We equip and run internal goods transport in hospitals, offices and shops, where staff still push trolleys.
We need an indoor delivery robot: a self-driving base with two open trays, one above the other, loaded by hand.

1. Volume is 100 robots a year. Works cost is to stay under 12,000 euros each, bought parts included, and tooling under 30,000 euros in all.
2. The maker is a sheet-metal and machining shop that welds by hand and has one small assembly team.
3. It carries 100 kg, half on each tray. It must stand safely with all the goods on the front, rear, left or right halves of the trays.
4. Each tray takes a 400 x 300 mm crate, 250 mm high. The lower tray's floor lies 300 to 400 mm above the ground, the upper one's 600 to 800 mm.
5. It drives at 1.5 m/s and works 10 hours on a charge.
6. Our routes have ramps of 1 in 12 and door sills of 10 mm. It must turn round inside a lift car 1.1 m wide, and be no wider than 650 mm.
7. It weighs at most 95 kg empty, for our vans' tail lifts.
8. It detects people ahead to performance level d (EN ISO 3691-4) and stops from full speed, fully laden, within 1 m on a level floor. It also stops when it touches someone behind it.
9. A standing person can stop it by hand, at 600 mm or higher, and can free it and push it away alone.
10. It works in dry rooms (IP 20), but a drink spilt on a tray must not reach the electrics.
11. It charges itself at our docks. Their two sprung contacts sit 115 mm above the floor, 50 mm apart, stand 60 mm out from the dock and give 29.2 V, 10 A.
12. Our technicians must reach the fuses and disconnect the battery without taking the trays off.

# The design

Places are in mm from the floor under the middle of the drive axle: x forward, y left, z up.

**Turning in the lift, staying on the ramp**

1. *Loads.* I plan on 87 kg empty, so 187 kg gross. A 1 in 12 ramp pulls back with 187 x 9.81 / 12 = 153 N. Rolling resistance at 1.2% adds 22 N, which makes 175 N.

2. *Steering.* Two driven wheels sit amidships and steer by their difference in speed. The nose is 457 mm from the axle, so the robot turns in a 914 mm circle. A steered nose wheel with a fixed axle 230 mm further back would sweep 2 x 687 = 1,374 mm, too much for the lift.

3. *Floor contact.* Four castors carry the frame. With rigid drive wheels between them, the kink of a 1 in 12 ramp opens a gap of 245 x 255 / 500 / 12 = 10.4 mm, and the tyres lose the floor. So each wheel trails on a swing arm pivoted 120 mm ahead of the axle. It moves 10.6 mm up and 11.2 mm down, to rubber stops.

4. *Tyre load.* The spring is pressed from 112 to 66 mm at about 3.7 N/mm, which gives 170 N. At 182 mm from the pivot that is 258 N at the tyre, and the drive's own weight brings it to about 300 N. Stiffer springs would take load off the castors that keep the frame level. The pivot is 47 mm high, so pulling ahead adds 47 / 120 = 0.39 of the pull to the tyre load. At a friction of 0.6, grip is 360 / (1 - 0.235) = 470 N ahead and 360 / 1.235 = 291 N in braking.

5. *Drive.* The motor gives 0.955 N m through 8:1 at 98%, or 7.5 N m per wheel. On 75 mm radius the pair pulls 200 N against the ramp's 175 N. The brakes hold 2 x 1.47 x 8 / 0.075 = 314 N. Motor and gearbox are 189 mm long in line and leave 12 mm between the two, so no belt or bevel gear is needed.

6. *Hub.* Two 6005 bearings sit in a housing that reaches into the dished wheel. The tyre's middle is only 6 mm outboard of the outer bearing's, so the gearbox shaft carries torque and hardly any wheel load.

**Sills and lopsided loads**

7. *Castor places.* The front pair stands at (270, ±63), under the scanner's slot, whose floor limits the wheels to 65 mm. The rear pair therefore stands wide, at (-230, ±190). With all goods on the left halves, the castors' share acts 981 x 107.5 / (1,834 - 600) = 85 mm off centre. The line between the left castors' contacts lies at about 120 mm there, or 102 mm with the castors turned inward.

8. *Sill rollers.* A 65 mm wheel needs 1.04 times its load to climb 10 mm. That is about 700 N for the front pair with centred goods, more than the grip. A 60 mm roller hangs 5 mm clear of the floor beside each front castor. While the castor trails, the roller meets the sill first, which splits the step into 5 + 5 mm. The push falls to 0.66 x 637 = 422 N.

**Everything under a 337 mm tray**

9. *Energy.* At an average of 120 W, 10 hours need 1,200 Wh. At 25.6 V, 48 Ah would give that only while new. To last until it has aged to 80%, the battery must hold 1,200 / 0.8 / 25.6 = 59 Ah, so it is a lithium iron phosphate one of 60 Ah, or 1,536 Wh. Its 80 cells of 6 Ah, 32 mm thick and 70 mm long, lie in three layers with room for 4 x 8 each. These take 282 x 258 x 97 mm of the 306 x 272 x 115 mm case. It stands in the middle of the frame, and the electronics lie round it on a deck.

10. *Frame.* One laser-cut 9.53 mm steel plate places castors, swing arms and posts by its own holes. A frame of tubes alone would need a jig for each of these, with hand welding. Short tubes stiffen the plate and carry the deck. The deck is 4.76 mm aluminium, about 6.5 kg lighter than the same sheet in steel.

11. *Rack.* Four aluminium posts pass through the cover, each held by two M8 screws from below. A welded-on rack would force the cover to be split. The posts leave 358 mm between them for the crate, which goes in from the front. A 6.35 mm bearer crosses under each tray at each post pair. With 50 kg spread over one tray half it sees 490 x 363 / 8 / 175 = 127 MPa, against a yield of 235, with the tray floor's help not counted.

12. *Covers.* There are three ABS shells: a dome, a skirt, and a black inner shell that forms the scanner's slot. I expect an injection mould for a 771 x 588 mm cover to exceed the tooling limit by itself, so all three are vacuum formed, each over one tool.

**People, spills and cables**

13. *Stopping.* A PL d safety scanner looks out of the slot over about 250 degrees. A rubber edge crosses the tail and contact strips wrap its corners. Two stations under the upper tray, at the rear and on the left, hold stop, reset and brake release 661 mm up. From the front or right one would have to reach across to them, so a third stop button sits at the same height in a box of its own, under the tray's front right corner. The release opens the brakes for 60 s of pushing.

14. *Spills.* Liquid that runs down a post falls into a sleeve through the deck and on to the floor.

15. *Cables.* Motor leads have slack loops behind the motors, and none crosses a wheel's joint. The stations' single lead runs down inside the rear left post, then under the lower tray to a plug at the tail. The third stop button's lead is clipped under the upper tray and ends in the rear station.

16. *Service.* A hatch on two screws in the tail covers the battery plug and the blade fuses. Changing the battery itself means taking off rack and cover.

**Making, at 100 a year**

- Plates, trays and brackets: laser cut, bent where needed; frame and trays welded and powder coated.
- Posts, gussets, tray clamps: sawn from aluminium profiles, three dies in all.
- Swing arms and pivot forks: milled aluminium. Pins, axles, housings, rims: turned.
- Tyres: polyurethane moulded onto the rims, in one small mould.
- Shells: formed with draft, trimmed on a router, drilled in jigs. Their screw blocks are printed.
- Bought: motors, gearboxes, castors, rollers, battery, scanner, cameras, drives, safety controller.

**Assembly**

1. Weld and coat the frame; fit castors, rollers, forks and skirt pillars.
2. Build each drive on its arm, pin it in its fork and draw it up against its spring.
3. Fit electronics and inner shell to the deck on a bench; lower it onto the frame.
4. Fit scanner, battery and harness, then the cover.
5. Lower the finished rack through the cover; bolt it from below and plug it in.
6. Fit the skirt last, from below.

**Check against the brief**

The model that follows doesn't yet have the brakes' reserve battery. Its release waits for that, for the tipping sums and the others left open below, and for a tested run-up at sills.

- Cost and tooling: not costed. Formed shells, laser-cut plates and the single small mould serve them. Quotes for all parts, and for three forming tools, three dies and the mould, must be added up before release.
- Maker: the metalwork suits the shop; shells, profiles, tyres and printed blocks must be bought in. Assembly hours for two robots a week are still to be worked out.
- 100 kg on any half: met at rest on the level. Taking the empty mass over the axle, the lighter castor pair, front or rear, keeps at least 251 N. To be tested in motion: in tight curves, across a ramp, or in a hard stop with goods forward, the frame may lean on the drive springs. How near that comes to tipping must be worked out first, and curve speed and braking capped to suit, within the 1 m stop.
- Crates (400 x 300 x 250): met; 595 mm long, 358 mm wide, 295 mm high under the stations' lid screws. Tray floors (300 to 400, 600 to 800): met, 337 and 687 mm.
- 1.5 m/s: met, at 191 rpm; the motors then turn at 1,528 rpm, of the 3,000 that 300 W at 0.955 N m give.
- 10 hours: to be tested. By calculation 12.8 h with a new battery, and 10.2 h when it has aged to 80%. The 120 W must be measured before the battery is ordered.
- Ramp: met, 175 of 200 N.
- Sills: missed from rest. The rear castors have no rollers and need about 590 N with centred goods and 900 N with goods on the rear halves, and goods on the front halves need 608 N at the rollers, all above the grip. After a stop against a sill the robot therefore backs off and takes a run-up at 0.25 m/s. Whether its 187 x 0.25² / 2 = 5.8 J suffice must be worked out first; if not, the rear castors need larger wheels. To be tested with goods on any half, and for room to back off between drive wheels and rear castors. Above 0.5 m/s the rollers are overloaded, so sills are mapped as slow zones.
- Lift: met, 914 of 1,100 mm. Width: met, 591 of 650 mm over the contact strips.
- Mass: estimated at 87 kg, of which about 2 kg are cables; to be weighed.
- Stopping: braking takes 1.5² / (2 x 1.56) = 0.72 m, which leaves 0.28 / 1.5 = 0.19 s for reaction. The delays of scanner, controller and drives must be summed against that, and the stop tested. Down a 1 in 12 ramp it would be about 1.5 m, so ramps are mapped as zones of 1 m/s, where it is 1² / (2 x 0.74) = 0.68 m.
- Level d: the scanner has it; for the whole stop circuit it must be calculated to EN ISO 13849-1, then validated. Contact behind: covered by edge and strips; to be tested.
- Hand stop: met at 661 mm, above the 600; the third button serves the front and the right. Freeing by one person: missed with a flat battery, which leaves the brakes shut, so a small reserve battery must feed their release. How it stays charged, and what switches it in without weakening the stop circuit, must be worked out. Otherwise to be tested.
- Spills: to be tested. IP 20: to be tested.
- Dock: the contacts fit, 115 mm up and 50 mm apart; they lie 45 mm inside the tail edge, within the dock's 60 mm. Finding the dock unaided is to be tested.
- Fuses and battery plug: met, through the hatch.

design.py (build123d, millimetres) builds the pieces and their assembly, and ends with product, the parts list, where each made piece names the folder of its shop programs. Its other words: bodies: what moves as one, the first standing still; joins: how the copies of a body hold; joints: a tree, each at 0 in the pose drawn; stops: copies that meet at the end of a range; couples: gears, screws, belts and cables; rolls: how it runs on the floor; springs: their two ends; cables: drawn only; order: each copy with the way it comes from, and how far; show: about six seconds of the product at work; along: threaded on before the wire is fixed; carries: the load of its use; yearly: how many are made in a year; spec: the ratings, loads, sizes and flows of such a product; drives: what moves each axis; tools: tool points with their payload; unit: two parts of one bought reducer or screw. Part 1 of 4:

FILE: design.py
"""Indoor logistics delivery robot: a differential-drive base under formed shells, with a two-tray rack.

X points forward, Y to the robot's left, Z up; the origin lies on the floor under the middle of the axle."""

import functools
import math

from build123d import *


SIDES = (1, -1)  # left, right
ON_FLOOR = (Align.CENTER, Align.CENTER, Align.MIN)
HANGING = (Align.CENTER, Align.CENTER, Align.MAX)
CLEAR = {3: 3.4, 4: 4.5, 5: 5.5, 6: 6.6, 8: 9, 12: 13.5}  # clearance holes, ISO 273 medium
PITCH = {3: 0.5, 4: 0.7, 5: 0.8, 6: 1, 8: 1.25, 12: 1.75}
SLAB, HEAVY, PLATE, STRIP, THIN = 9.53, 6.35, 4.76, 2.28, 1.9  # stock 3/8, 1/4 and 3/16 inch plate, 13 and 14 gauge sheet
PLATE_BEND, STRIP_BEND = 5, 2.5

# Shells. A plan is: half width, nose, nose radius, crease, tail, tail corner radius
WALL = 2.7  # what a sheet of about 4 thins to over the form
SHELL_Z, SHELL_PLAN = 157, (294, 452, 270, 158, -322, 130)
SHOULDER_Z, SHOULDER_PLAN = 252, (278, 430, 256, 158, -306, 116)
CROWN_Z, CROWN_PLAN = 320, (142, 225, 134, 85, -160, 80)  # under the lower tray
SHOULDER_BLEND = 3
SHELL_EDGE = ((-30, 177), (25, SHELL_Z))  # the step in the lower edge, x and z
HATCH_TOP, HATCH_HALF, HATCH_SLOPE = 243, 120, 20  # the tail wall is open behind a hatch, for fuses and battery plug
HATCH_Z, HATCH_L, HATCH_H, HATCH_T, HATCH_SCREW_Y, HATCH_NUT_D, HATCH_KNURL_D = 213, 320, 70, 3, 146, 5.6, 5.7
SKIRT_Z, SKIRT_PLAN = 30, (283, 454, 268, 160, -317, 125)
SKIRT_DRAFT, SKIRT_ROUND = 4, 6
SKIRT_EDGE = ((-57, 147), (205, 74))  # the top edge falls to the lip, x and z
BAY_Z, BAY_HALF, BAY_SLOPE = 98, 130, 30  # service bay in the skirt's tail
BELLY_X, BELLY_HALF, BELLY_ROUND, CASTOR_ROOM = (-298, 258), 226, 72, 66  # opening for swing arms and castors
WELL_X, WELL_HALF, WELL_ROUND = 140, 269, 15  # opening for the drives
ROLLER_ROOM, ROLLER_ROOM_AT = (92, 64), (260, 135)  # opening for each sill roller
SLOT_Z, BAND_TOP, BAND_DRAFT = 72, 190, 3
BAND_HALF, BAND_TAIL, BAND_CORNER = 276, -312, 121  # at the tail corners its wall lies behind the contact strips
SLOT_END, SLOT_APEX, SLOT_END_ROUND, SLOT_APEX_ROUND = 201, 299, 50, 150  # the slot's V-shaped back wall
BULGE_X, BULGE_HALF, BULGE_ROOT, BULGE_ROUND, BULGE_COVE = 305, 85, 106, 35, 20  # its middle stands forward round the front castors
BAND_FLANGE, BAND_LIP, BAND_ROUND, BAND_GAP = 40, 14, 7, 1
SCANNER_X, SCANNER_D, SCANNER_H, SCANNER_GAP = 392, 98, 72, 2

# Rack
TRAY_X, TRAY_L, TRAY_W, TRAY_H, TRAY_R = 20, 600, 430, 35, 15
TRAY_Z = (335, 685)
RIM, RIM_LAP = 2.66, 5  # 12 gauge
POST_X, POST_Y, POST_L, POST_W, POST_R = 173, 194, 56, 30, 2
POST_WALL, POST_SCREWS, POST_SPINE, POST_PORT, POST_THREAD = 2.5, 15, 13, 6.8, 24  # the profile's inside
POST_GAP, SHELL_GAP = 0.5, 1.5
GUSSET_ROOM = {1: (8, 19), -1: (0, 10)}  # the shell is cut back under the front and the rear gussets, outboard and inboard
GUSSET, GUSSET_W, GUSSET_TOE = 27, 25, 6
GUSSET_HOLE, GUSSET_SEAT, COUNTERBORE = 17, 6, 9.5
CLAMP_L, CLAMP_W, CLAMP_H, CLAMP_R = 18, 40, 36, 4
BEARER_W, BEARER_END, BEARER_HALF = 26, 16, 207
POSTS = [(x * POST_X, y * POST_Y) for x in SIDES for y in SIDES]
WIRED = 2  # the rear left post carries the lead of the stop stations


def corners(x, y):
    """Four points, symmetric about the origin."""
    return [(a * x, b * y) for a in SIDES for b in SIDES]


def ring(diameter, count, first=0):
    """Points evenly spaced on a circle."""
    return [(diameter / 2 * math.cos(a), diameter / 2 * math.sin(a)) for a in (math.radians(first + 360 * k / count) for k in range(count))]


def paired(points):
    """Points on the left, each followed by its twin on the right."""
    return [(x, side * y) for x, y in points for side in SIDES]


# Frame
FRAME_Z = 122
FRAME_TOP = FRAME_Z + SLAB
CHASSIS_EDGE = [(284, 30), (295, 44), (295, 72), (279, 87), (254, 100), (195, 254), (156, 254), (146, 234), (82, 234), (68, 222), (42, 222), (34, 211),
                (-34, 211), (-42, 222), (-68, 222), (-76, 234), (-146, 234), (-156, 254), (-200, 254), (-254, 204), (-254, 174), (-245, 162)]  # the left half
CHASSIS_WINDOW, CHASSIS_HOLE = (288, 176), 7  # length and width; holes for M6
# The posts enter the welded sockets with room all round, over a lead-in; only the holes of the one chassis plate place them
SOCKET_L, SOCKET_W, SOCKET_WALL, SOCKET_R = 66.675, 41.275, 2.5, 4
FOOT_HOLE, FOOT_WASHER, DRAIN_HOLE, DRAIN_AT = 11, 2, 10, 13
RAIL, RAIL_WALL, RAIL_R, SIDE_RAIL_Y = 31.75, 2, 3.5, 156
SOCKET_H, SOCKET_GAP, SOCKET_LEAD_IN = BAND_TOP - HEAVY - FRAME_TOP, 2.5, 2.5
CROSS_RAIL_L, SIDE_RAIL_L = 2 * POST_Y - SOCKET_W, 2 * POST_X - RAIL
FLANGE_L, FLANGE_OUT, FLANGE_IN, FLANGE_R = 71, 22.5, 42, 8
FLANGE_SCREWS = [(-18, -32), (18, -32)]
DECK_TOP, DECK_GAP = BAND_TOP + PLATE, 4
# What is spilt on a tray and runs down a post falls into a sleeve under the dome's opening, and through it past the electrics to the floor
SLEEVE_L, SLEEVE_W, SLEEVE_WALL, SLEEVE_R, SLEEVE_H, SLEEVE_BEHIND, SLEEVE_GAP = 90, 45, 2, 4, 86, 9.5, 0.2
SLEEVES = [(x - SLEEVE_BEHIND, y) for x, y in POSTS]
PILLAR_D, PILLARS, NOSE_PILLAR_X = 15.875, paired([(POST_X, 242), (-POST_X, 242)]), 320
PILLAR_THREAD, SKIRT_HOLE = 13, 7.5
BAND_SCREWS, BAND_HOLE = paired([(160, 248), (-40, 252), (-286, 158)]), 5.5
BLOCKS, BLOCK_L, BLOCK_IN, BLOCK_H = paired([(112, 252), (-112, 252)]), 30, 12, 28
ACCESS_HOLE, PLUG_HOLE = 14, 14
GROMMET_HOLE, GROMMET_BORE, LEAD_HOLE, LEAD_BORE = 30, 24, 9, 6.5
MOTOR_GROMMETS, BAY_GROMMETS, NOSE_GROMMET = paired([(-217, 48)]), paired([(-244, 22)]), (322, 0)
DECK_GROMMETS = [*MOTOR_GROMMETS, *BAY_GROMMETS, NOSE_GROMMET]
M12_D, M12_HOLE, M12_L, M12_FLANGE, M12_NOSE, M12_PLUG_D = 12, 12.5, 18, 4, 13, 15  # IEC 61076-2-101 sockets and plugs
STRAIGHT_PLUG_L, ANGLED_PLUG_AT, ANGLED_PLUG_L = 47, 25, 24
EDGE_SOCKET = (-228, 0)

# Castors. All four screw into bosses under the chassis, so the frame stands on its whole length.
# The slot keeps the front pair close together, so the rear pair stands out in the tail corners, against a load on one side
FRONT_CASTORS, REAR_CASTORS = paired([(270, 63)]), paired([(-230, 190)])
CASTORS = FRONT_CASTORS + REAR_CASTORS
CASTOR_D, CASTOR_W, CASTOR_TRAIL, RACE_Z, RACE_TOP = 65, 44, 25, 76, 83
STEM_D, STEM_L, STEM_FLATS, STEM_HEXAGON = 12, 25, 24, 13  # the usual M12 x 25 castor stem, on a hexagon that takes a plain open spanner
CASTOR_H = RACE_TOP + STEM_HEXAGON
BOSS_D, BOSS_L = 34.925, FRAME_Z - CASTOR_H

# Sill rollers. One hangs clear of the floor beside each front swivel, so it meets a sill before the trailing castor and halves the step
ROLLER_D, ROLLER_W, ROLLER_LIFT, ROLLER_COLLAR, ROLLER_Y = 60, 20, 5, 1.5, 128
ROLLER_X, ROLLER_Z = FRONT_CASTORS[0][0], ROLLER_LIFT + ROLLER_D / 2
ROLLER_BOSS, ROLLER_ROOT, ROLLER_KNEE, ROLLER_TAPS = 18, (192, 232), 62, {STEM_D: [(0, 0)]}

# Drives. Sizes that end in _Y are measured outward along the axle
WHEEL_D, WHEEL_W, WHEEL_Y, TYRE_ROUND = 150, 36, 226, 3
AXLE_Z = WHEEL_D / 2
RIM_D, DISH_D, WEB, HUB_PILOT = 134, 120, 6, 30
WHEEL_HOLES = ring(44, 6, 30)
TREAD_GROOVES, TREAD_GROOVE_W, TREAD_GROOVE_D = (5, 27), 4.15, 130  # the tyre fills two grooves and a ring of pits in the rim
TREAD_PITS, PIT_D, PIT_DEPTH, DRILL_POINT = 12, 8, 2.5, 0.3
RATIO, MOTOR_TORQUE, MOTOR_PEAK, EFFICIENCY, TOP_SPEED = 8, 0.955, 2.85, 0.98, 1500
MOTOR_SQUARE, PILOT, SHAFT_D, KEY, KEY_L = 60, 50, 14, 5, 22  # 60 mm servo flange, DIN 6885 key
MOTOR_HOLES = ring(70, 4, 45)
GEARBOX_Y, GEARBOX_L, MOTOR_FLANGE, STATOR_L, BRAKE_L, ENCODER_L = 195, 65, 7, 70, 32, 22
MOTOR_Y = GEARBOX_Y - GEARBOX_L
KEY_AT = 18  # from a motor's or gearbox's face to the middle of its key
ARM_T = 20
ARM_Y, HOUSING_Y = GEARBOX_Y + ARM_T / 2, GEARBOX_Y + ARM_T
BEARING_BORE, BEARING_D, BEARING_W, SPACER_L = 25, 47, 12, 5  # 6005
INNER_SPACER_D, SPACER_PLAY = 30, 0.2
STACK = 2 * BEARING_W + SPACER_L
HOUSING_D, HOUSING_L, HOUSING_FLANGE_D, HOUSING_FLANGE, HOUSING_PILOT_L, HOUSING_THROAT = 57, 33, 82, 6, 8, 42
BORE_GROOVE_D, BORE_GROOVE_W, BORE_CLIP = 49.5, 1.85, 1.75  # DIN 472, 47
SHAFT_GROOVE_D, SHAFT_GROOVE_W, SHAFT_CLIP = 23.9, 1.3, 1.2  # DIN 471, 25
AXLE_NOSE, AXLE_NOSE_D, AXLE_FLANGE, AXLE_SPIGOT, AXLE_RELIEF_D, AXLE_KEYED = 15, 24.7, 7, 5, 20, 32
AXLE_SEAT = WHEEL_Y + WHEEL_W - WEB - HOUSING_Y
KEYWAY_TO = SHAFT_D / 2 + 2.3
SLIP, PRESS, LEAD_IN = 0.03, 0.01, 0.5  # the bearings sit on a ground k5 journal, in an H7 bore

# Suspension. Each drive wheel trails on a swing arm, and a spring presses it down with 300 N wherever the load lies.
# Pulling ahead presses it down harder still, by 0.39 of the pull
PIVOT_X, PIVOT_Z, PIN_D, PIN_HEAD_D, PIN_HEAD = 120, 47, 16, 22, 3
PIN_GROOVE_AT, PIN_GROOVE_D, PIN_GROOVE_W, SET_SCREW_L = 8.5, 13, 7, 10
BUSH_D, BUSH_L, BUSH_FLANGE_D, BUSH_FLANGE = 20, 10, 26, 1.5
FORK_Y, FORK_L, FORK_W, FORK_BELOW, FORK_BASE, FORK_THREAD = 200, 38.1, 47.625, 17, 35, 12.5
FORK_H, FORK_SLOT, PIN_L = FRAME_Z - PIVOT_Z + FORK_BELOW, ARM_T + 2 * BUSH_FLANGE + 0.3, FORK_W - 0.5
FORK_SCREWS, FORK_DOWELS, DOWEL_D, DOWEL_L, DOWEL_DEPTH = corners(11, 14), paired([(0, 17)]), 5, 20, 14
ARM_BOSS, ARM_HALF, ARM_ROUND, ARM_TAIL, ARM_KEEL = 17, 32, 6, -120, 36
LAND_X, LAND_TOP, SEAT_Z, HORN_X, HORN_TOP = 72, 98.5, 50, -89, 86  # the faces for rebound screw, spring seat and buffer
SPRING_X, SPRING_D, SPRING_WIRE, SPRING_COILS, SPRING_FREE = -62, 35, 3.2, 9, 112
SEAT_D, SEAT_T, SEAT_H, SEAT_SPIGOT = 37, 3, 9, SPRING_D - 2 * SPRING_WIRE - 0.6
SPRING_Z, SPRING_L = SEAT_Z + SEAT_T, FRAME_Z - SEAT_Z - 2 * SEAT_T
BUFFER_X, BUFFER_D, BUFFER_H, BUFFER_STUD = -101, 25, 15, 10
# A screw rises from each arm through a slot in the chassis; it draws the arm up against its spring, and a rubber ring under its head ends the droop
REBOUND_X, REBOUND_D, REBOUND_L, REBOUND_THREAD, REBOUND_SLOT, RING_D, RING_BORE, RING_T, RING_WASHER = 60, 10, 45, 15, (30, 13), 22, 9.6, 5, 2
REBOUND_TOP = LAND_TOP + REBOUND_L
SPRINGS, BUFFERS, REBOUNDS = (paired([(x, ARM_Y)]) for x in (SPRING_X, BUFFER_X, REBOUND_X))


def bump():
    """The angle at which the arm's horn meets the rim of its buffer."""
    reach, room = PIVOT_X - BUFFER_X + BUFFER_D / 2, FRAME_Z - BUFFER_H - PIVOT_Z
    return math.acos((HORN_TOP - PIVOT_Z) / math.hypot(reach, room)) - math.atan2(reach, room)


def droop():
    """The angle at which the rim of the rebound ring meets the chassis."""
    reach, height = PIVOT_X - REBOUND_X + RING_D / 2, REBOUND_TOP - RING_T - PIVOT_Z
    return math.acos((FRAME_TOP - PIVOT_Z) / math.hypot(reach, height)) - math.atan2(reach, height)


SWING = (-round(math.degrees(droop()), 2), round(math.degrees(bump()), 2))

# Battery
BATTERY_L, BATTERY_W, BATTERY_H, PAD = 306, 272, 115, 3
FOAM, FOAM_SQUEEZE, FOAM_L, FOAM_X = 8, 2, 50, 125
PAD_L, PAD_W, PAD_Y = 260, 36, 112
BATTERY_Z = FRAME_TOP + PAD
BATTERY_TOP = BATTERY_Z + BATTERY_H
BAR_W, BAR_LEG, BAR_END, BAR_SCREW_X, BAR_SCREW_Y = 40, 162, 190, 177, 11
BAR_HOLE = 5.5  # for M4, with play for four bends
BAR_TOP = BATTERY_TOP + FOAM - FOAM_SQUEEZE - DECK_TOP
BAR_PATH = [(-BAR_END, STRIP / 2), (-BAR_LEG, STRIP / 2), (-BAR_LEG, BAR_TOP + STRIP / 2), (BAR_LEG, BAR_TOP + STRIP / 2), (BAR_LEG, STRIP / 2), (BAR_END, STRIP / 2)]
BATTERY_POLES, BATTERY_DATA = [(-125, -60), (-125, -105)], (-125, 80)  # plus, minus; the socket of its management system
HANDLE_Y, HANDLE_L, HANDLE_H, HANDLE_T = 80, 130, 40, 12

# Sensors
SCANNER_Z, SCANNER_BASE, SCANNER_WINDOW, SCANNER_WAIST, SCANNER_PLUG_Z = 68.5, 18, 38, 82, 11
SCANNER_SCREWS = [(-28, 0), (20, 15), (20, -15)]
BRACKET_W, BRACKET_WEB, BRACKET_SCREWS = 50, 292, [(242, -14), (242, 14), (266, 0)]
BRACKET_PATH = [(230, FRAME_TOP + PLATE / 2), (BRACKET_WEB, FRAME_TOP + PLATE / 2), (BRACKET_WEB, SCANNER_Z - PLATE / 2), (SCANNER_X + 35, SCANNER_Z - PLATE / 2)]
CAMERA_X, CAMERA_Y, CAMERA_TURN, CAMERA_DROP, CAMERA_PITCH, REAR_CAMERA_Z = 328, 92, 20, 62, 45, 158
HANGER_W, HANGER_SCREWS = 70, [(38, -18), (38, 18)]
HANGER_PATH = [(48, -THIN / 2), (-THIN / 2, -THIN / 2), (-THIN / 2, -CAMERA_DROP - 12)]
EDGE_Z, EDGE_L, EDGE_H, EDGE_DEPTH, EDGE_STUD_Y, EDGE_STUD, EDGE_OUTLET = 58, 310, 40, 50, 70, 12, 9  # the safety edge across the tail
CORNER_Z, CORNER_H, CORNER_DEPTH, CORNER_ROUND, CORNER_START, CORNER_END = 162, 25, 24, 9, 145, -60
CORNER_OUTLET_Y, CORNER_OUTLET_D, CORNER_OUTLET_L = 151, 6, 8

# Controls
PANEL_HOLE, PANEL_NECK, PANEL_DEPTH = 22.5, 22, 45  # IEC 60947-5-1 panel hole
CONTROL_Z, CONTROL_Y, RACK_SOCKET_Y = 155, (-125, -75, 75), 125  # main switch, charging socket, key switch
CONTACT_Z, CONTACT_Y, CONTACT_FLATS, CONTACT_T, CONTACT_STUD, CONTACT_THREAD = 115, 25, 19.05, 4, 30, 19
INSULATOR_L, INSULATOR_W, INSULATOR_T = 84, 26, 10
LUG_T, LUG_REACH = 1, 20

# A closed station under the upper tray's rear edge, and another under its left edge, bring all that stops and frees the robot to hand height
STATION_L, STATION_DEPTH, STATION_WALL, STATION_R, STATION_H, STATION_X, STATION_Y = 177.8, 76.2, 2, 4, 48, -23, 21
STATION_CONTROLS = (-60, -16, 22, 60)  # stop button, lamp, reset, brake release
STATION_Z, LID_Z = TRAY_Z[1] - STATION_H / 2, TRAY_Z[1] - STATION_H - THIN
LID_PILLAR_D, LID_PILLAR_THREAD, LID_PILLARS, LID_WAIST = 9.525, 10, [(-66, -70), (-66, 40)], 96
GLAND_AT, GLAND_D, GLAND_HOLE, GLAND_BORE, GLAND_THREAD, GLAND_L = -55, 20, 20.5, 12.5, 8, 24  # EN 62444, M20 x 1.5
OUTLET_Z = 320  # the lead leaves its post between dome and lower tray
CLIPS, CLIP_DROP = [(-215, 150), (-262, 150)], TRAY_Z[0] - OUTLET_Z
# A third stop button has a box of its own under the front right corner; its lead runs back under the tray to the rear station
BOX_X, BOX_SIDE, BOX_WALL, BOX_PILLARS = 270, 63.5, POST_WALL, [(-12, -22), (-50, 22)]
BOX_LEAD, LINK_AT = -47, -46  # where the lead leaves the box and enters the station, from their faces
LINK_Y = RIM - TRAY_W / 2 - BOX_LEAD
LINK_CLIPS = [(95, LINK_Y), (0, LINK_Y), (-95, LINK_Y)]

# Units on the deck: length, width, height, number of screws, and each copy's x, y and turn
EAR, EAR_T = 12, 3.5
UNITS = {
    "Servo drive": (110, 70, 30, 4, [(-28, 200, 0), (-28, -200, 0)]),
    "Contactor": (40, 36, 44, 2, [(98, -200, 90), (60, -200, 90)]),
    "Precharge resistor": (28, 16, 14, 2, [(60, -250, 0)]),
    "Computer": (150, 104, 48, 4, [(277, -108, 90)]),
    "Converter": (70, 52, 22, 2, [(370, 0, 90)]),
    "Router": (70, 64, 25, 2, [(-262, 168, 90)]),
    "Inertial sensor": (30, 30, 12, 2, [(414, 0, 90)]),
    "Minus bar": (60, 24, 14, 2, [(-252, -196, 90)]),
    # In a row behind the hatch
    "Battery socket": (37, 40, 18, 2, [(-274, -62, 0)]),
    "Main fuse": (40, 30, 28, 2, [(-284, -2, 90)]),
    "Fuse block": (48, 30, 26, 2, [(-284, 72, 90)]),
}
BATTERY_PLUG_L, BATTERY_PLUG_POLES, FUSE_GRIP = 32, (-10, 10), 8
# The fan draws air up through slots in the deck; it leaves the dome by the gap round the deck's edge
FAN_AT, FAN_SIZE, FAN_T, FAN_HOLES, GUARD_T = (191, -70), 60, 15, corners(25, 25), 1
VENT_W, VENT_PITCH, VENT_LENGTHS = 8, 12, (28, 50, 56, 50, 28)
DIN_RAIL_AT, DIN_RAIL_L, DIN_RAIL_SCREWS = (78, 203), 68, (-22, 22)  # EN 60715, 35 x 7.5
GUIDES, CROSS_GUIDE_X, GUIDE_SCREW = paired([(-60, 151), (115, 151)]), 205, 13
BOARD_AT, BOARD_L, BOARD_W, BOARD_T, BOARD_LIFT = (275, 100), 100, 150, 1.6, 10
BOARD_HOLES = [*corners(45, 70), (45, 0), (-45, 0)]
BOARD_PLUGS = {"supply": (-41, -52), "socket": (-41, -32), "dock": (-41, -13), "key": (-43, 14), "fan": (-43, 40), "safety": (-42, 55),
               "computer": (41, -52), "router": (41, -22), "can": (43, 14), "right drive": (42, 32), "left drive": (42, 53), "battery": (20, 67)}


def ear_holes(name):
    length, width, _, screws, _ = UNITS[name]
    return corners((length + EAR) / 2, width / 2 - 7) if screws == 4 else [((length + EAR) / 2, 0), (-(length + EAR) / 2, 0)]


def unit_places(name):
    return [Location((x, y, DECK_TOP), (0, 0, turn)) for x, y, turn in UNITS[name][4]]


def spots(places, points):
    """Where points of each placed copy lie in plan."""
    return [tuple((place * Pos(*point)).position)[:2] for place in places for point in points]


def at_plan(points, z=0, mirrored=False):
    """Places at points of the plan; mirrored: those on the right are turned half round."""
    return [Location((x, y, z), (0, 0, 180 * (mirrored and y < 0))) for x, y in points]


CAMERA_PLACES = [Location((CAMERA_X, side * CAMERA_Y, BAND_TOP), (0, 0, side * CAMERA_TURN)) for side in SIDES]
FORK_PLACES = at_plan(paired([(PIVOT_X, FORK_Y)]), FRAME_Z, mirrored=True)
STATIONS = [Plane((TRAY_X - TRAY_L / 2 + RIM, STATION_Y, STATION_Z), (-1, 0, 0), (0, 0, -1)).location,
            Plane((STATION_X, TRAY_W / 2 - RIM, STATION_Z), (0, 1, 0), (0, 0, 1)).location]
LID_SCREWS = spots(STATIONS, LID_PILLARS)
STOP_BOX = Plane((BOX_X, RIM - TRAY_W / 2, STATION_Z), (0, -1, 0), (0, 0, 1)).location
BOX_SCREWS = spots([STOP_BOX], BOX_PILLARS)
UNIT_SCREWS = [p for name in UNITS for p in spots(unit_places(name), ear_holes(name))]
RAIL_SCREWS = [(DIN_RAIL_AT[0] + x, DIN_RAIL_AT[1]) for x in DIN_RAIL_SCREWS]
GUIDE_PLACES = at_plan(GUIDES, DECK_TOP) + [Location((end * CROSS_GUIDE_X, 0, DECK_TOP), (0, 0, 90)) for end in SIDES]
GUIDE_SCREWS = spots(GUIDE_PLACES, [(GUIDE_SCREW, 0)])
DECK_SCREWS = spots(at_plan(POSTS, mirrored=True), FLANGE_SCREWS)
BAR_SCREWS = corners(BAR_SCREW_X, BAR_SCREW_Y)
FAN_SCREWS = spots(at_plan([FAN_AT]), FAN_HOLES)
STANDOFFS = spots(at_plan([BOARD_AT]), BOARD_HOLES)
FOOT_SCREWS = spots(at_plan(POSTS), [(POST_SCREWS, 0), (-POST_SCREWS, 0)])
DRAINS = spots(at_plan(POSTS, mirrored=True), [(0, DRAIN_AT)])
PIVOT_SCREWS, PIVOT_DOWELS = spots(FORK_PLACES, FORK_SCREWS), spots(FORK_PLACES, FORK_DOWELS)
DECK_TAPS = {3: STANDOFFS, 4: UNIT_SCREWS + RAIL_SCREWS + GUIDE_SCREWS + spots(CAMERA_PLACES, HANGER_SCREWS) + BAND_SCREWS + BAR_SCREWS + FAN_SCREWS}
CHASSIS_TAPS = {6: BUFFERS + SPRINGS + BRACKET_SCREWS}
CHASSIS_DRILLED = {DOWEL_D: PIVOT_DOWELS}


# Shells


def plan(row, z=0, inset=0):
    """The base's outline at one height: round nose, a straight run to the crease, flat flanks and a blunt tail."""
    half, nose, radius, crease, tail, corner = row
    centre = nose - radius
    turn = math.atan2(half, crease - centre) - math.acos(radius / math.hypot(crease - centre, half))
    crease -= inset * math.tan(math.pi / 4 - turn / 2)
    half, radius, tail, corner = half - inset, radius - inset, tail + inset, corner - inset
    x, y = centre + radius * math.cos(turn), radius * math.sin(turn)
    with BuildSketch(Plane.XY.offset(z)) as sketch:
        with BuildLine():
            ThreePointArc((x, -y), (centre + radius, 0), (x, y))
            Polyline((x, y), (crease, half), (tail + corner, half))
            RadiusArc((tail + corner, half), (tail, half - corner), -corner)
            Line((tail, half - corner), (tail, corner - half))
            RadiusArc((tail, corner - half), (tail + corner, -half), -corner)
            Polyline((tail + corner, -half), (crease, -half), (x, -y))
        make_face()
    return sketch.sketch


def between(a, b, share):
    return tuple(p + (q - p) * share for p, q in zip(a, b))


def wall_row(z):
    """Height and plan of the upper shell's leaning wall."""
    return between((SHELL_Z, *SHELL_PLAN), (SHOULDER_Z, *SHOULDER_PLAN), (z - SHELL_Z) / (SHOULDER_Z - SHELL_Z))


def dome_row(share):
    """Height and plan of the dome, a parabola from the shoulder (0) to the crown (1)."""
    return (CROWN_Z - (CROWN_Z - SHOULDER_Z) * (1 - share) ** 2, *between(SHOULDER_PLAN, CROWN_PLAN, share))


WALL_LEAN = math.atan2(SHELL_PLAN[0] - SHOULDER_PLAN[0], SHOULDER_Z - SHELL_Z)
DOME_RUN = 160  # mean distance from shoulder to crown


def dome_slope(share):
    return math.atan(2 * (CROWN_Z - SHOULDER_Z) * (1 - share) / DOME_RUN)


@functools.cache
def shell_body(depth, foot):
    """The upper shell as a solid from the height foot up, depth under its outer face."""
    def section(row, rise):
        return plan(row[1:], row[0] - depth * math.sin(rise), depth * math.cos(rise))

    first = SHOULDER_BLEND / DOME_RUN
    low, high = wall_row(SHOULDER_Z - SHOULDER_BLEND), dome_row(first)
    middle = between(between(low, high, 0.5), dome_row(0), 0.5)
    steep = math.pi / 2 - dome_slope(first)
    wall = [section(wall_row(foot), WALL_LEAN), section(low, WALL_LEAN)]
    shoulder = [wall[1], section(middle, (WALL_LEAN + steep) / 2), section(high, steep)]
    dome = [shoulder[2], *(section(dome_row(s), math.pi / 2 - dome_slope(s)) for s in (0.2, 0.4, 0.6, 0.8, 1))]
    with BuildPart() as body:
        loft(wall, ruled=True)
        loft(shoulder)
        loft(dome)
    return body.part


def post_opening(x, y, inset=0):
    """The opening in the dome for the post at x, y and the gusset behind it."""
    length, width, out = POST_L / 2 + SHELL_GAP, POST_W / 2 + SHELL_GAP, math.copysign(1, y)
    outboard, inboard = GUSSET_ROOM[math.copysign(1, x)]
    points = [(x + length, y - out * width), (x + length, y + out * width), (x - length - outboard, y + out * width), (x - length - inboard, y - out * width)]
    with BuildSketch() as sketch:
        Polygon(*points[::int(out)], align=None)
        if inset:
            offset(amount=-inset, kind=Kind.INTERSECTION)
        else:
            fillet(sketch.vertices(), POST_R + SHELL_GAP)
    return sketch.sketch


def hatch_seat(y=0):
    """The plane of the upper shell's tail wall at the hatch: its Z points out of the robot."""
    return Plane((wall_row(HATCH_Z)[5], y, HATCH_Z), (0, -1, 0), (-math.cos(WALL_LEAN), 0, math.sin(WALL_LEAN)))


HATCH_SCREWS = [hatch_seat(side * HATCH_SCREW_Y) for side in SIDES]


def make_upper_shell():
    (x0, z0), (x1, z1) = SHELL_EDGE
    with BuildPart() as shell:
        add(shell_body(0, SHELL_Z - 5))
        add(shell_body(WALL, SHELL_Z - 10), mode=Mode.SUBTRACT)
        with BuildSketch(Plane.XZ):
            Polygon((-500, 0), (500, 0), (500, z1), (x1, z1), (x0, z0), (-500, z0), align=None)
        extrude(amount=400, both=True, mode=Mode.SUBTRACT)
        for post in POSTS:
            extrude(Pos(0, 0, SHOULDER_Z) * post_opening(*post), amount=CROWN_Z - SHOULDER_Z, dir=(0, 0, 1), mode=Mode.SUBTRACT)
        with BuildSketch(Plane.YZ.offset(SHELL_PLAN[4])):
            Polygon((-HATCH_HALF - HATCH_SLOPE, z0), (HATCH_HALF + HATCH_SLOPE, z0), (HATCH_HALF, HATCH_TOP), (-HATCH_HALF, HATCH_TOP), align=None)
        extrude(amount=30, mode=Mode.SUBTRACT)
        with Locations(*HATCH_SCREWS):
            Cylinder(HATCH_NUT_D / 2, 4 * WALL, mode=Mode.SUBTRACT)
    return shell.part


def hatch_blank():
    with BuildSketch() as sketch:
        RectangleRounded(HATCH_L, HATCH_H, 6)
        with Locations((HATCH_SCREW_Y, 0), (-HATCH_SCREW_Y, 0)):
            Circle(CLEAR[5] / 2, mode=Mode.SUBTRACT)
    return sketch.sketch


def make_service_hatch():
    return plate(hatch_blank(), HATCH_T)


def skirt_flare(z):
    return (z - SKIRT_Z) * math.tan(math.radians(SKIRT_DRAFT))


@functools.cache
def skirt_body(depth, top):
    """The skirt as a solid tub up to the height top, depth under its outer face."""
    foot = plan(SKIRT_PLAN, SKIRT_Z + depth, depth - skirt_flare(SKIRT_Z + depth))
    with BuildPart() as body:
        extrude(foot, amount=top - SKIRT_Z - depth, dir=(0, 0, 1), taper=-SKIRT_DRAFT)
        fillet(body.faces().sort_by(Axis.Z)[0].edges(), SKIRT_ROUND - depth)
    return body.part


def belly_opening():
    with BuildSketch() as sketch:
        with Locations((sum(BELLY_X) / 2, 0)):
            RectangleRounded(BELLY_X[1] - BELLY_X[0], 2 * BELLY_HALF, BELLY_ROUND)
        RectangleRounded(2 * WELL_X, 2 * WELL_HALF, WELL_ROUND)
        with Locations(*CASTORS):
            Circle(CASTOR_ROOM)
        fillet([v for v in sketch.vertices() if abs(v.Y) < 0.01], WELL_ROUND)
        with Locations(*paired([ROLLER_ROOM_AT])):
            RectangleRounded(*ROLLER_ROOM, WELL_ROUND)
    return sketch.sketch


def edge_seat(y):
    """The plane of the skirt's tail at the safety edge: its Z points out of the robot."""
    lean = math.radians(SKIRT_DRAFT)
    return Plane((SKIRT_PLAN[4] - skirt_flare(EDGE_Z), y, EDGE_Z), (0, -1, 0), (-math.cos(lean), 0, -math.sin(lean)))


def edge_holes():
    """Seat and diameter of the holes for the safety edge's studs and lead."""
    return [(edge_seat(side * EDGE_STUD_Y), CLEAR[5]) for side in SIDES] + [(edge_seat(0), EDGE_OUTLET + 1)]


def make_skirt():
    (x0, z0), (x1, z1) = SKIRT_EDGE
    with BuildPart() as skirt:
        add(skirt_body(0, z0 + 5))
        add(skirt_body(WALL, z0 + 10), mode=Mode.SUBTRACT)
        with BuildSketch(Plane.XZ):
            Polygon((-500, z0), (x0, z0), (x1, z1), (500, z1), (500, 200), (-500, 200), align=None)
        extrude(amount=400, both=True, mode=Mode.SUBTRACT)
        with BuildSketch(Plane.YZ.offset(BELLY_X[0])):
            Polygon((-BAY_HALF, BAY_Z), (BAY_HALF, BAY_Z), (BAY_HALF + BAY_SLOPE, z0), (-BAY_HALF - BAY_SLOPE, z0), align=None)
        extrude(amount=-50, mode=Mode.SUBTRACT)
        extrude(belly_opening(), amount=SKIRT_Z + 2 * WALL, dir=(0, 0, 1), mode=Mode.SUBTRACT)
        with BuildSketch():
            with Locations(*PILLARS, (NOSE_PILLAR_X, 0)):
                Circle(SKIRT_HOLE / 2)
        extrude(amount=SKIRT_Z + 2 * WALL, mode=Mode.SUBTRACT)
        for seat, d in edge_holes():
            with Locations(seat):
                Cylinder(d / 2, 4 * WALL, mode=Mode.SUBTRACT)
    return skirt.part


def band_plan(z, inset=0):
    """The outline of the inner shell's wall at the slot's floor, drawn at the height z."""
    root = SLOT_APEX - (SLOT_APEX - SLOT_END) * BULGE_ROOT / BAND_HALF
    left = [(BULGE_X, BULGE_HALF), (root, BULGE_ROOT), (SLOT_END, BAND_HALF), (BAND_TAIL, BAND_HALF)]
    with BuildSketch(Plane.XY.offset(z)) as sketch:
        Polygon(*left, *((x, -y) for x, y in reversed(left)), align=None)
        for x, radius in ((BAND_TAIL, BAND_CORNER), (SLOT_END, SLOT_END_ROUND), (root, BULGE_COVE), (BULGE_X, BULGE_ROUND)):
            fillet([v for v in sketch.vertices() if abs(v.X - x) < 0.01], radius)
        if inset:
            offset(amount=-inset)
    return sketch.sketch


def band_lean(z):
    return (z - SLOT_Z) * math.tan(math.radians(BAND_DRAFT))


@functools.cache
def band_body(depth):
    """The inner shell as a solid standing on a wide slab, depth under its outer face."""
    floor, top = SLOT_Z - depth, BAND_TOP - depth
    with BuildPart() as body:
        with Locations(((SKIRT_PLAN[1] + SKIRT_PLAN[4]) / 2, 0, floor)):
            Box(SKIRT_PLAN[1] - SKIRT_PLAN[4] + 60, 2 * SKIRT_PLAN[0] + 60, 20, align=HANGING)
        extrude(band_plan(floor, depth + band_lean(floor)), amount=top - floor, dir=(0, 0, 1), taper=BAND_DRAFT)
        fillet(body.faces().sort_by(Axis.Z)[-1].edges(), BAND_ROUND - depth)
        fillet(body.faces().filter_by(Plane.XY).sort_by(Axis.Z)[1].inner_wires()[0].edges(), WALL + depth)
    return body.part


FLOOR_INSET = WALL + BAND_GAP - skirt_flare(SLOT_Z - WALL)


def bay_seat(y, z):
    """The plane of the inner shell's tail wall at a control: its Z points out of the robot."""
    lean = math.radians(BAND_DRAFT)
    return Plane((BAND_TAIL + band_lean(z), y, z), (0, -1, 0), (-math.cos(lean), 0, math.sin(lean)))


def band_opening(z):
    """The opening in the inner shell's top: a wide flange stays on flanks and tail, a lip on the slot's wall."""
    slant = (SLOT_APEX - SLOT_END) / BAND_HALF
    half, tail, apex = BAND_HALF - BAND_FLANGE, BAND_TAIL + BAND_FLANGE, SLOT_APEX - BAND_LIP * math.hypot(1, slant)
    end = apex - slant * half
    with BuildSketch(Plane.XY.offset(z)) as sketch:
        Polygon((tail, -half), (end, -half), (apex, 0), (end, half), (tail, half), align=None)
        for x, radius in ((tail, BAND_CORNER - BAND_FLANGE), (end, BAND_LIP), (apex, SLOT_APEX_ROUND - BAND_LIP)):
            fillet([v for v in sketch.vertices() if abs(v.X - x) < 0.01], radius)
    return sketch.sketch


def band_holes():
    """Seat and diameter of each drilled hole in the inner shell."""
    holes = [(Plane((x, y, BAND_TOP)), BAND_HOLE) for x, y in BAND_SCREWS] + [(Plane((x, y, BAND_TOP)), ACCESS_HOLE) for x, y in BLOCKS]
    holes += [(Plane((NOSE_PILLAR_X, 0, SLOT_Z)), ACCESS_HOLE), (bay_seat(0, REAR_CAMERA_Z), PLUG_HOLE)]
    holes += [(bay_seat(side * CAMERA_PITCH / 2, REAR_CAMERA_Z), CLEAR[3]) for side in SIDES]
    holes += [(bay_seat(y, CONTROL_Z), PANEL_HOLE) for y in CONTROL_Y] + [(bay_seat(RACK_SOCKET_Y, CONTROL_Z), M12_HOLE)]
    holes += [(bay_seat(side * CORNER_OUTLET_Y, CORNER_Z), CORNER_OUTLET_D + 1) for side in SIDES]
    return holes + [(bay_seat(side * CONTACT_Y, CONTACT_Z), CLEAR[6]) for side in SIDES]


def make_inner_shell():
    """The black band, the slot's back wall and its floor, in one formed piece."""
    with BuildPart() as shell:
        add(band_body(0))
        add(band_body(WALL), mode=Mode.SUBTRACT)
        extrude(plan(SKIRT_PLAN, SLOT_Z - 2 * WALL, FLOOR_INSET), amount=BAND_TOP, dir=(0, 0, 1), mode=Mode.INTERSECT)
        extrude(band_opening(BAND_TOP - 2 * WALL), amount=3 * WALL, dir=(0, 0, 1), mode=Mode.SUBTRACT)
        with Locations((SCANNER_X, 0, SLOT_Z)):
            Cylinder(SCANNER_D / 2 + SCANNER_GAP, 4 * WALL, mode=Mode.SUBTRACT)
        for seat, d in band_holes():
            with Locations(seat):
                Cylinder(d / 2, 4 * WALL, mode=Mode.SUBTRACT)
    return shell.part


def make_shell_block():
    """A screw block that is bonded to the upper shell's flank; the origin lies on its insert."""
    def flank(z):
        return wall_row(DECK_TOP + z)[1] - WALL / math.cos(WALL_LEAN) - 0.1 - BLOCKS[0][1]

    with BuildPart() as block:
        with BuildSketch(Plane.YZ):
            Polygon((-BLOCK_IN, 0), (flank(0), 0), (flank(BLOCK_H), BLOCK_H), (flank(BLOCK_H) - 8, BLOCK_H), (-BLOCK_IN, 14), align=None)
        extrude(amount=BLOCK_L / 2, both=True)
        Cylinder(3, 10, align=ON_FLOOR, mode=Mode.SUBTRACT)
    return block.part


# Flat and bent sheet


def plate(blank, thickness, taps=None):
    """A laser-cut blank with its tapped and drilled holes, {size: points}."""
    with BuildPart() as piece:
        extrude(blank, amount=thickness, dir=(0, 0, 1))
        for size, points in (taps or {}).items():
            with Locations(*points):
                Cylinder(size / 2, thickness, align=ON_FLOOR, mode=Mode.SUBTRACT)
    return piece.part


def bent_section(path, thickness, radius, on=Plane.XZ):
    """The section of a strip whose middle runs along the path, with bends of that inside radius."""
    with BuildSketch(on) as sketch:
        with BuildLine():
            FilletPolyline(*path, radius=radius + thickness / 2)
            offset(amount=thickness / 2, kind=Kind.INTERSECTION, side=Side.BOTH, closed=True)
        make_face()
        for end, before in ((path[0], path[1]), (path[-1], path[-2])):
            with Locations(Location(end, math.degrees(math.atan2(end[1] - before[1], end[0] - before[0])))):
                Rectangle(thickness, 2 * thickness, align=(Align.MIN, Align.CENTER), mode=Mode.SUBTRACT)
    return sketch.sketch


# Rack


def tray_blank(notched):
    with BuildSketch() as sketch:
        RectangleRounded(TRAY_L - 2 * RIM, TRAY_W - 2 * RIM, TRAY_R - RIM)
        if notched:
            with Locations(*((x - TRAY_X, y + math.copysign(POST_W / 2, y)) for x, y in POSTS)):
                RectangleRounded(POST_L + 2 * POST_GAP, 2 * POST_W + 2 * POST_GAP, POST_R, mode=Mode.SUBTRACT)
            with Locations(*((x - TRAY_X + POST_L / 2 + GUSSET_HOLE, y) for x, y in POSTS)):
                Circle(CLEAR[5] / 2, mode=Mode.SUBTRACT)
    return sketch.sketch


def make_upper_tray_floor():
    return plate(tray_blank(False), STRIP)


def make_lower_tray_floor():
    return plate(tray_blank(True), STRIP)


UPPER_LEG = TRAY_L / 2
FRONT_LEG = TRAY_X + TRAY_L / 2 - POST_X - POST_L / 2 + RIM_LAP
REAR_LEG = TRAY_L / 2 - TRAY_X - POST_X - POST_L / 2 - CLAMP_L - POST_GAP
SIDE_RIM_X = -POST_X + POST_L / 2 - RIM_LAP
SIDE_RIM_L = POST_X - POST_L / 2 - CLAMP_L - POST_GAP - SIDE_RIM_X


def rim_path(leg):
    """The middle of a U-shaped rim; the origin lies on the outside of its base."""
    return [(-leg, -(TRAY_W - RIM) / 2), (-RIM / 2, -(TRAY_W - RIM) / 2), (-RIM / 2, (TRAY_W - RIM) / 2), (-leg, (TRAY_W - RIM) / 2)]


def u_rim(leg):
    with BuildPart() as rim:
        extrude(bent_section(rim_path(leg), RIM, TRAY_R - RIM, Plane.XY), amount=TRAY_H, dir=(0, 0, 1))
    return rim.part


def make_upper_rim():
    return u_rim(UPPER_LEG)


def make_front_rim():
    return u_rim(FRONT_LEG)


def make_rear_rim():
    return u_rim(REAR_LEG)


def make_side_rim():
    with BuildPart() as rim:
        Box(SIDE_RIM_L, TRAY_H, RIM, align=Align.MIN)
    return rim.part


BEARER_TAPS = corners(POST_L / 2 + GUSSET_HOLE, POST_Y)


def bearer_blank():
    inner = POST_Y - POST_W / 2 - POST_GAP
    with BuildSketch() as sketch:
        Rectangle(BEARER_W, 2 * inner)
        with Locations(*((0, side * (BEARER_HALF + inner - BEARER_END) / 2) for side in SIDES)):
            Rectangle(POST_L + 2 * GUSSET + 4, BEARER_HALF - inner + BEARER_END)
        with Locations(*((0, side * (inner + POST_W)) for side in SIDES)):
            Rectangle(POST_L + 2 * POST_GAP, 2 * POST_W, mode=Mode.SUBTRACT)
        fillet(sketch.vertices(), POST_R)
    return sketch.sketch


def make_tray_bearer():
    return plate(bearer_blank(), HEAVY, {5: BEARER_TAPS})


POST_H = TRAY_Z[1] - POST_GAP - FRAME_TOP
FLOOR_TOP = TRAY_Z[0] + STRIP
# Screws in a post: the face (1 front, -1 rear) and the height above the floor
POST_TAPS = [(1, FLOOR_TOP + GUSSET_HOLE), (-1, FLOOR_TOP + CLAMP_H / 2), *((face, TRAY_Z[1] - HEAVY - GUSSET_HOLE) for face in SIDES), (-1, TRAY_Z[0] - HEAVY - GUSSET_HOLE)]


def post_section():
    """An extruded profile with a screw port near each narrow face."""
    web = POST_SCREWS - POST_SPINE / 2
    inner, side = POST_L / 2 - POST_WALL, POST_W / 2 - POST_WALL
    with BuildSketch() as sketch:
        RectangleRounded(POST_L, POST_W, POST_R)
        RectangleRounded(2 * web, 2 * side, 1, mode=Mode.SUBTRACT)
        with Locations(*corners((inner + web + POST_WALL) / 2, (side + POST_SPINE / 2) / 2)):
            RectangleRounded(inner - web - POST_WALL, side - POST_SPINE / 2, 1, mode=Mode.SUBTRACT)
        with Locations((POST_SCREWS, 0), (-POST_SCREWS, 0)):
            Circle(POST_PORT / 2, mode=Mode.SUBTRACT)
    return sketch.sketch


def make_post():
    with BuildPart() as post:
        extrude(post_section(), amount=POST_H)
        with Locations((POST_SCREWS, 0), (-POST_SCREWS, 0)):
            Cylinder(4, POST_THREAD, align=ON_FLOOR, mode=Mode.SUBTRACT)
        with Locations(*(Plane((face * POST_L / 2, 0, z - FRAME_TOP), z_dir=(face, 0, 0)) for face, z in POST_TAPS)):
            Cylinder(2.5, POST_L / 2 - POST_SCREWS, align=HANGING, mode=Mode.SUBTRACT)
    return post.part


LEAD_HOLES = (STATION_Z, OUTLET_Z)


def make_wired_post():
    """The rear left post takes the stations' lead down its middle, from tray to tray."""
    with BuildPart() as post:
        add(make_post())
        with Locations(*(Plane((0, -POST_W / 2, z - FRAME_TOP), z_dir=(0, -1, 0)) for z in LEAD_HOLES)):
            Hole(LEAD_HOLE / 2, 2 * POST_WALL)
    return post.part


CONTROL_SEATS = [Plane((0, y, 0), (0, 1, 0), (1, 0, 0)) for y in STATION_CONTROLS]
GLAND_SEAT = Plane((GLAND_AT, STATION_L / 2, 0), (1, 0, 0), (0, 1, 0))
LINK_SEAT = Plane((LINK_AT, -STATION_L / 2, 0), (1, 0, 0), (0, -1, 0))
BOX_STOP_SEAT = Plane((0, 0, 0), (0, 1, 0), (1, 0, 0))
BOX_LEAD_SEAT = Plane((BOX_LEAD, -BOX_SIDE / 2, STATION_H / 2 - CLIP_DROP), (1, 0, 0), (0, -1, 0))


def make_stop_station():
    """A slice of box tube, which the tray closes above and the lid below; the origin lies in the middle of its face."""
    with BuildPart() as station:
        with Locations((-STATION_DEPTH / 2, 0, -STATION_H / 2)):
            add(tube(STATION_DEPTH, STATION_L, STATION_WALL, STATION_R, STATION_H))
        with Locations(*CONTROL_SEATS):
            Hole(PANEL_HOLE / 2, 2 * STATION_WALL)
        with Locations(GLAND_SEAT):
            Hole(GLAND_HOLE / 2, 2 * STATION_WALL)
    return station.part


def make_linked_station():
    """The rear station also takes in the lead of the third stop button."""
    with BuildPart() as station:
        add(make_stop_station())
        with Locations(LINK_SEAT):
            Hole(GLAND_HOLE / 2, 2 * STATION_WALL)
    return station.part


def make_stop_box():
    """A slice of square tube for one stop button; the origin lies in the middle of its face."""
    with BuildPart() as box:
        with Locations((-BOX_SIDE / 2, 0, -STATION_H / 2)):
            add(tube(BOX_SIDE, BOX_SIDE, BOX_WALL, STATION_R, STATION_H))
        with Locations(BOX_STOP_SEAT):
            Hole(PANEL_HOLE / 2, 2 * BOX_WALL)
        with Locations(BOX_LEAD_SEAT):
            Hole(LEAD_HOLE / 2, 2 * BOX_WALL)
    return box.part


def make_lid_pillar():
    with BuildPart() as pillar:
        Cylinder(LID_PILLAR_D / 2, STATION_H, align=ON_FLOOR)
        with Locations(-Plane.XY):
            Hole(2, LID_PILLAR_THREAD)
            Hole(1.65, LID_PILLAR_THREAD + 3 * PITCH[4])
    return pillar.part


def lid_blank():
    """It closes both stations, and shields the leads in the corner between them and the post."""
    tail, flank, post = TRAY_X - TRAY_L / 2 + RIM, TRAY_W / 2 - RIM, POST_Y - POST_W / 2 - 1
    right, left, aft, ahead = (middle + end * STATION_L / 2 for middle in (STATION_Y, STATION_X) for end in (-1, 1))
    x, y = tail + STATION_DEPTH, flank - STATION_DEPTH
    with BuildSketch() as sketch:
        Polygon((tail, right), (x, right), (x, y - LID_WAIST), (x + LID_WAIST, y), (ahead, y), (ahead, flank), (aft, flank), (aft, post),
                (tail + post - left, post), (tail, left), align=None)
        fillet(sketch.vertices(), STATION_R)
        with Locations(*LID_SCREWS):
            Circle(CLEAR[5] / 2, mode=Mode.SUBTRACT)
    return sketch.sketch


def make_station_lid():
    return plate(lid_blank(), THIN)


def stop_box_lid_blank():
    with BuildSketch() as sketch:
        RectangleRounded(BOX_SIDE, BOX_SIDE, STATION_R)
        with Locations(*((x + BOX_SIDE / 2, y) for x, y in BOX_PILLARS)):
            Circle(CLEAR[5] / 2, mode=Mode.SUBTRACT)
    return sketch.sketch


def make_stop_box_lid():
    return plate(stop_box_lid_blank(), THIN)


GUSSET_OUTLINE = [(0, 0), (GUSSET, 0), (GUSSET, GUSSET_TOE), (GUSSET_TOE, GUSSET), (0, GUSSET)]


def make_gusset():
    """Its two counterbores share one opening in the slope."""
    with BuildPart() as gusset:
        with BuildSketch(Plane.XZ):
            Polygon(*GUSSET_OUTLINE, align=None)
        extrude(amount=GUSSET_W / 2, both=True)
        with Locations(Plane((GUSSET_HOLE, 0, GUSSET)), Plane((GUSSET, 0, GUSSET_HOLE), z_dir=(1, 0, 0))):
            CounterBoreHole(CLEAR[5] / 2, COUNTERBORE / 2, GUSSET - GUSSET_SEAT)
    return gusset.part


def make_tray_clamp():
    """Holds the lower tray down behind each post; the origin lies on its screw, at the post's face."""
    with BuildPart() as clamp:
        with BuildSketch():
            with Locations((CLAMP_L / 2, (CLAMP_W - POST_W) / 2)):
                RectangleRounded(CLAMP_L, CLAMP_W, CLAMP_R)
        extrude(amount=CLAMP_H / 2, both=True)
        with Locations(Plane((CLAMP_L, 0, 0), z_dir=(1, 0, 0))):
            CounterBoreHole(CLEAR[5] / 2, COUNTERBORE / 2, CLAMP_L - GUSSET_SEAT)
    return clamp.part

# Frame


def chassis_blank():
    with BuildSketch() as sketch:
        Polygon(*CHASSIS_EDGE, *((x, -y) for x, y in reversed(CHASSIS_EDGE)), align=None)
        fillet(sketch.vertices(), 5)
        RectangleRounded(*CHASSIS_WINDOW, 15, mode=Mode.SUBTRACT)
        with Locations(*REBOUNDS):
            SlotOverall(*REBOUND_SLOT, mode=Mode.SUBTRACT)
        for points, d in ((FOOT_SCREWS, FOOT_HOLE), (DRAINS, DRAIN_HOLE), (PIVOT_SCREWS + PILLARS, CHASSIS_HOLE), (MOTOR_GROMMETS, GROMMET_HOLE),
                          (CASTORS, CLEAR[STEM_D]), ([EDGE_SOCKET], M12_HOLE)):
            with Locations(*points):
                Circle(d / 2, mode=Mode.SUBTRACT)
    return sketch.sketch


def make_chassis_plate():
    return plate(chassis_blank(), SLAB, CHASSIS_TAPS | CHASSIS_DRILLED)


def make_castor_boss():
    """Tapped through; a bolt through the chassis plate holds it in place while it is welded."""
    with BuildPart() as boss:
        Cylinder(BOSS_D / 2, BOSS_L, align=ON_FLOOR)
        Hole(STEM_D / 2)
    return boss.part


def roller_bracket_blank():
    """Seen from the right, about the roller's axle: it hangs behind the slot's wall and reaches forward under its floor."""
    (back, front), top, knee = (x - ROLLER_X for x in ROLLER_ROOT), FRAME_Z - ROLLER_Z, ROLLER_KNEE - ROLLER_Z
    with BuildSketch() as sketch:
        Polygon((front, top), (back, top), (back, 0), (-ROLLER_BOSS / 2, -ROLLER_BOSS), (ROLLER_BOSS, -ROLLER_BOSS), (ROLLER_BOSS, ROLLER_BOSS), (front, knee), align=None)
        fillet([v for v in sketch.vertices() if v.Y < top - 1], 12)
    return sketch.sketch


def make_roller_bracket():
    return plate(roller_bracket_blank(), SLAB, ROLLER_TAPS)


def tube(width, height, wall, radius, length):
    with BuildPart() as piece:
        with BuildSketch():
            RectangleRounded(width, height, radius)
            RectangleRounded(width - 2 * wall, height - 2 * wall, radius - wall, mode=Mode.SUBTRACT)
        extrude(amount=length)
    return piece.part


def make_post_socket():
    return tube(SOCKET_L, SOCKET_W, SOCKET_WALL, SOCKET_R, SOCKET_H)


def make_cross_rail():
    return tube(RAIL, RAIL, RAIL_WALL, RAIL_R, CROSS_RAIL_L)


def make_side_rail():
    return tube(RAIL, RAIL, RAIL_WALL, RAIL_R, SIDE_RAIL_L)


def flange_blank():
    with BuildSketch() as sketch:
        with Locations((0, (FLANGE_OUT - FLANGE_IN) / 2)):
            RectangleRounded(FLANGE_L, FLANGE_OUT + FLANGE_IN, FLANGE_R)
        RectangleRounded(POST_L + 2 * SOCKET_GAP, POST_W + 2 * SOCKET_GAP, POST_R + 1, mode=Mode.SUBTRACT)
    return sketch.sketch


def make_socket_flange():
    with BuildPart() as flange:
        extrude(flange_blank(), amount=HEAVY, dir=(0, 0, 1))
        chamfer(flange.faces().sort_by(Axis.Z)[-1].inner_wires()[0].edges(), SOCKET_LEAD_IN)
        with Locations(*FLANGE_SCREWS):
            Hole(3)
    return flange.part


def make_drip_sleeve():
    """Stands on its socket's flange, and is sealed into the deck."""
    return tube(SLEEVE_L, SLEEVE_W, SLEEVE_WALL, SLEEVE_R, SLEEVE_H)


def deck_blank():
    """The deck carries the electronics, ties the sockets together and roofs the scanner slot."""
    with BuildSketch() as sketch:
        add(plan(wall_row(DECK_TOP)[1:], 0, WALL + DECK_GAP))
        RectangleRounded(BATTERY_L + 6, BATTERY_W + 6, 8, mode=Mode.SUBTRACT)
        with Locations(*SLEEVES):
            RectangleRounded(SLEEVE_L + 2 * SLEEVE_GAP, SLEEVE_W + 2 * SLEEVE_GAP, SLEEVE_R + SLEEVE_GAP, mode=Mode.SUBTRACT)
        for points, d in ((DECK_SCREWS, 7), (BLOCKS, 7), (DECK_GROMMETS, GROMMET_HOLE)):
            with Locations(*points):
                Circle(d / 2, mode=Mode.SUBTRACT)
        for k, length in enumerate(VENT_LENGTHS, -2):
            with Locations((FAN_AT[0], FAN_AT[1] + k * VENT_PITCH)):
                SlotOverall(length, VENT_W, mode=Mode.SUBTRACT)
    return sketch.sketch


def make_deck():
    return plate(deck_blank(), PLATE, DECK_TAPS)


SKIRT_PILLAR_L, NOSE_PILLAR_L = FRAME_Z - SKIRT_Z - WALL, SCANNER_Z - PLATE - SKIRT_Z - WALL


def make_skirt_pillar():
    with BuildPart() as pillar:
        Cylinder(PILLAR_D / 2, SKIRT_PILLAR_L, align=ON_FLOOR)
        with Locations(Plane.XY.offset(SKIRT_PILLAR_L), -Plane.XY):
            Hole(3, PILLAR_THREAD)
            Hole(2.5, PILLAR_THREAD + 3)
    return pillar.part


def make_nose_pillar():
    with BuildPart() as pillar:
        Cylinder(PILLAR_D / 2, NOSE_PILLAR_L, align=ON_FLOOR)
        Hole(3)
    return pillar.part


def make_scanner_bracket():
    with BuildPart() as bracket:
        extrude(bent_section(BRACKET_PATH, PLATE, PLATE_BEND), amount=BRACKET_W / 2, both=True)
        with Locations(*BRACKET_SCREWS, (NOSE_PILLAR_X, 0)):
            Hole(CLEAR[6] / 2)
        with Locations(*((SCANNER_X + x, y) for x, y in SCANNER_SCREWS)):
            Hole(CLEAR[5] / 2)
    return bracket.part


def make_camera_hanger():
    with BuildPart() as hanger:
        extrude(bent_section(HANGER_PATH, THIN, STRIP_BEND), amount=HANGER_W / 2, both=True)
        with Locations(*HANGER_SCREWS):
            Hole(CLEAR[4] / 2)
        with Locations(*(Plane((0, side * CAMERA_PITCH / 2, -CAMERA_DROP), z_dir=(1, 0, 0)) for side in SIDES)):
            Hole(CLEAR[3] / 2)
        with Locations(Plane((0, 0, -CAMERA_DROP), z_dir=(1, 0, 0))):
            Hole(PLUG_HOLE / 2)
    return hanger.part


def make_battery_bar():
    with BuildPart() as bar:
        extrude(bent_section(BAR_PATH, STRIP, STRIP_BEND), amount=BAR_W / 2, both=True)
        with Locations(*BAR_SCREWS):
            Hole(BAR_HOLE / 2)
    return bar.part


def pad_blank():
    with BuildSketch() as sketch:
        RectangleRounded(PAD_L, PAD_W, 3)
    return sketch.sketch


def make_battery_pad():
    return plate(pad_blank(), PAD)


def bar_pad_blank():
    with BuildSketch() as sketch:
        RectangleRounded(FOAM_L, PAD_W, 3)
    return sketch.sketch


def make_bar_pad():
    """Sponge rubber, which the bar squeezes by a quarter; it is drawn as thick as it is cut"""
    return plate(bar_pad_blank(), FOAM)


def insulator_blank():
    with BuildSketch() as sketch:
        RectangleRounded(INSULATOR_L, INSULATOR_W, 6)
    return sketch.sketch


def make_contact_insulator():
    with BuildPart() as insulator:
        extrude(insulator_blank(), amount=INSULATOR_T, dir=(0, 0, 1))
        with Locations((CONTACT_Y, 0), (-CONTACT_Y, 0)):
            Hole(CLEAR[6] / 2)
    return insulator.part


# Suspension and drives


def turned(*profile):
    """A piece turned about Z from its half section, as (diameter, z) points."""
    with BuildPart() as piece:
        with BuildSketch(Plane.XZ):
            Polygon(*((d / 2, z) for d, z in profile), align=None)
        revolve(axis=Axis.Z)
    return piece.part


def sleeve(outside, bore, length):
    return turned((bore, 0), (outside, 0), (outside, length), (bore, length))


def hexagon(flats, height, z=0):
    with BuildPart() as prism:
        with BuildSketch(Plane.XY.offset(z)):
            RegularPolygon(flats / 2, 6, major_radius=False)
        extrude(amount=height)
    return prism.part
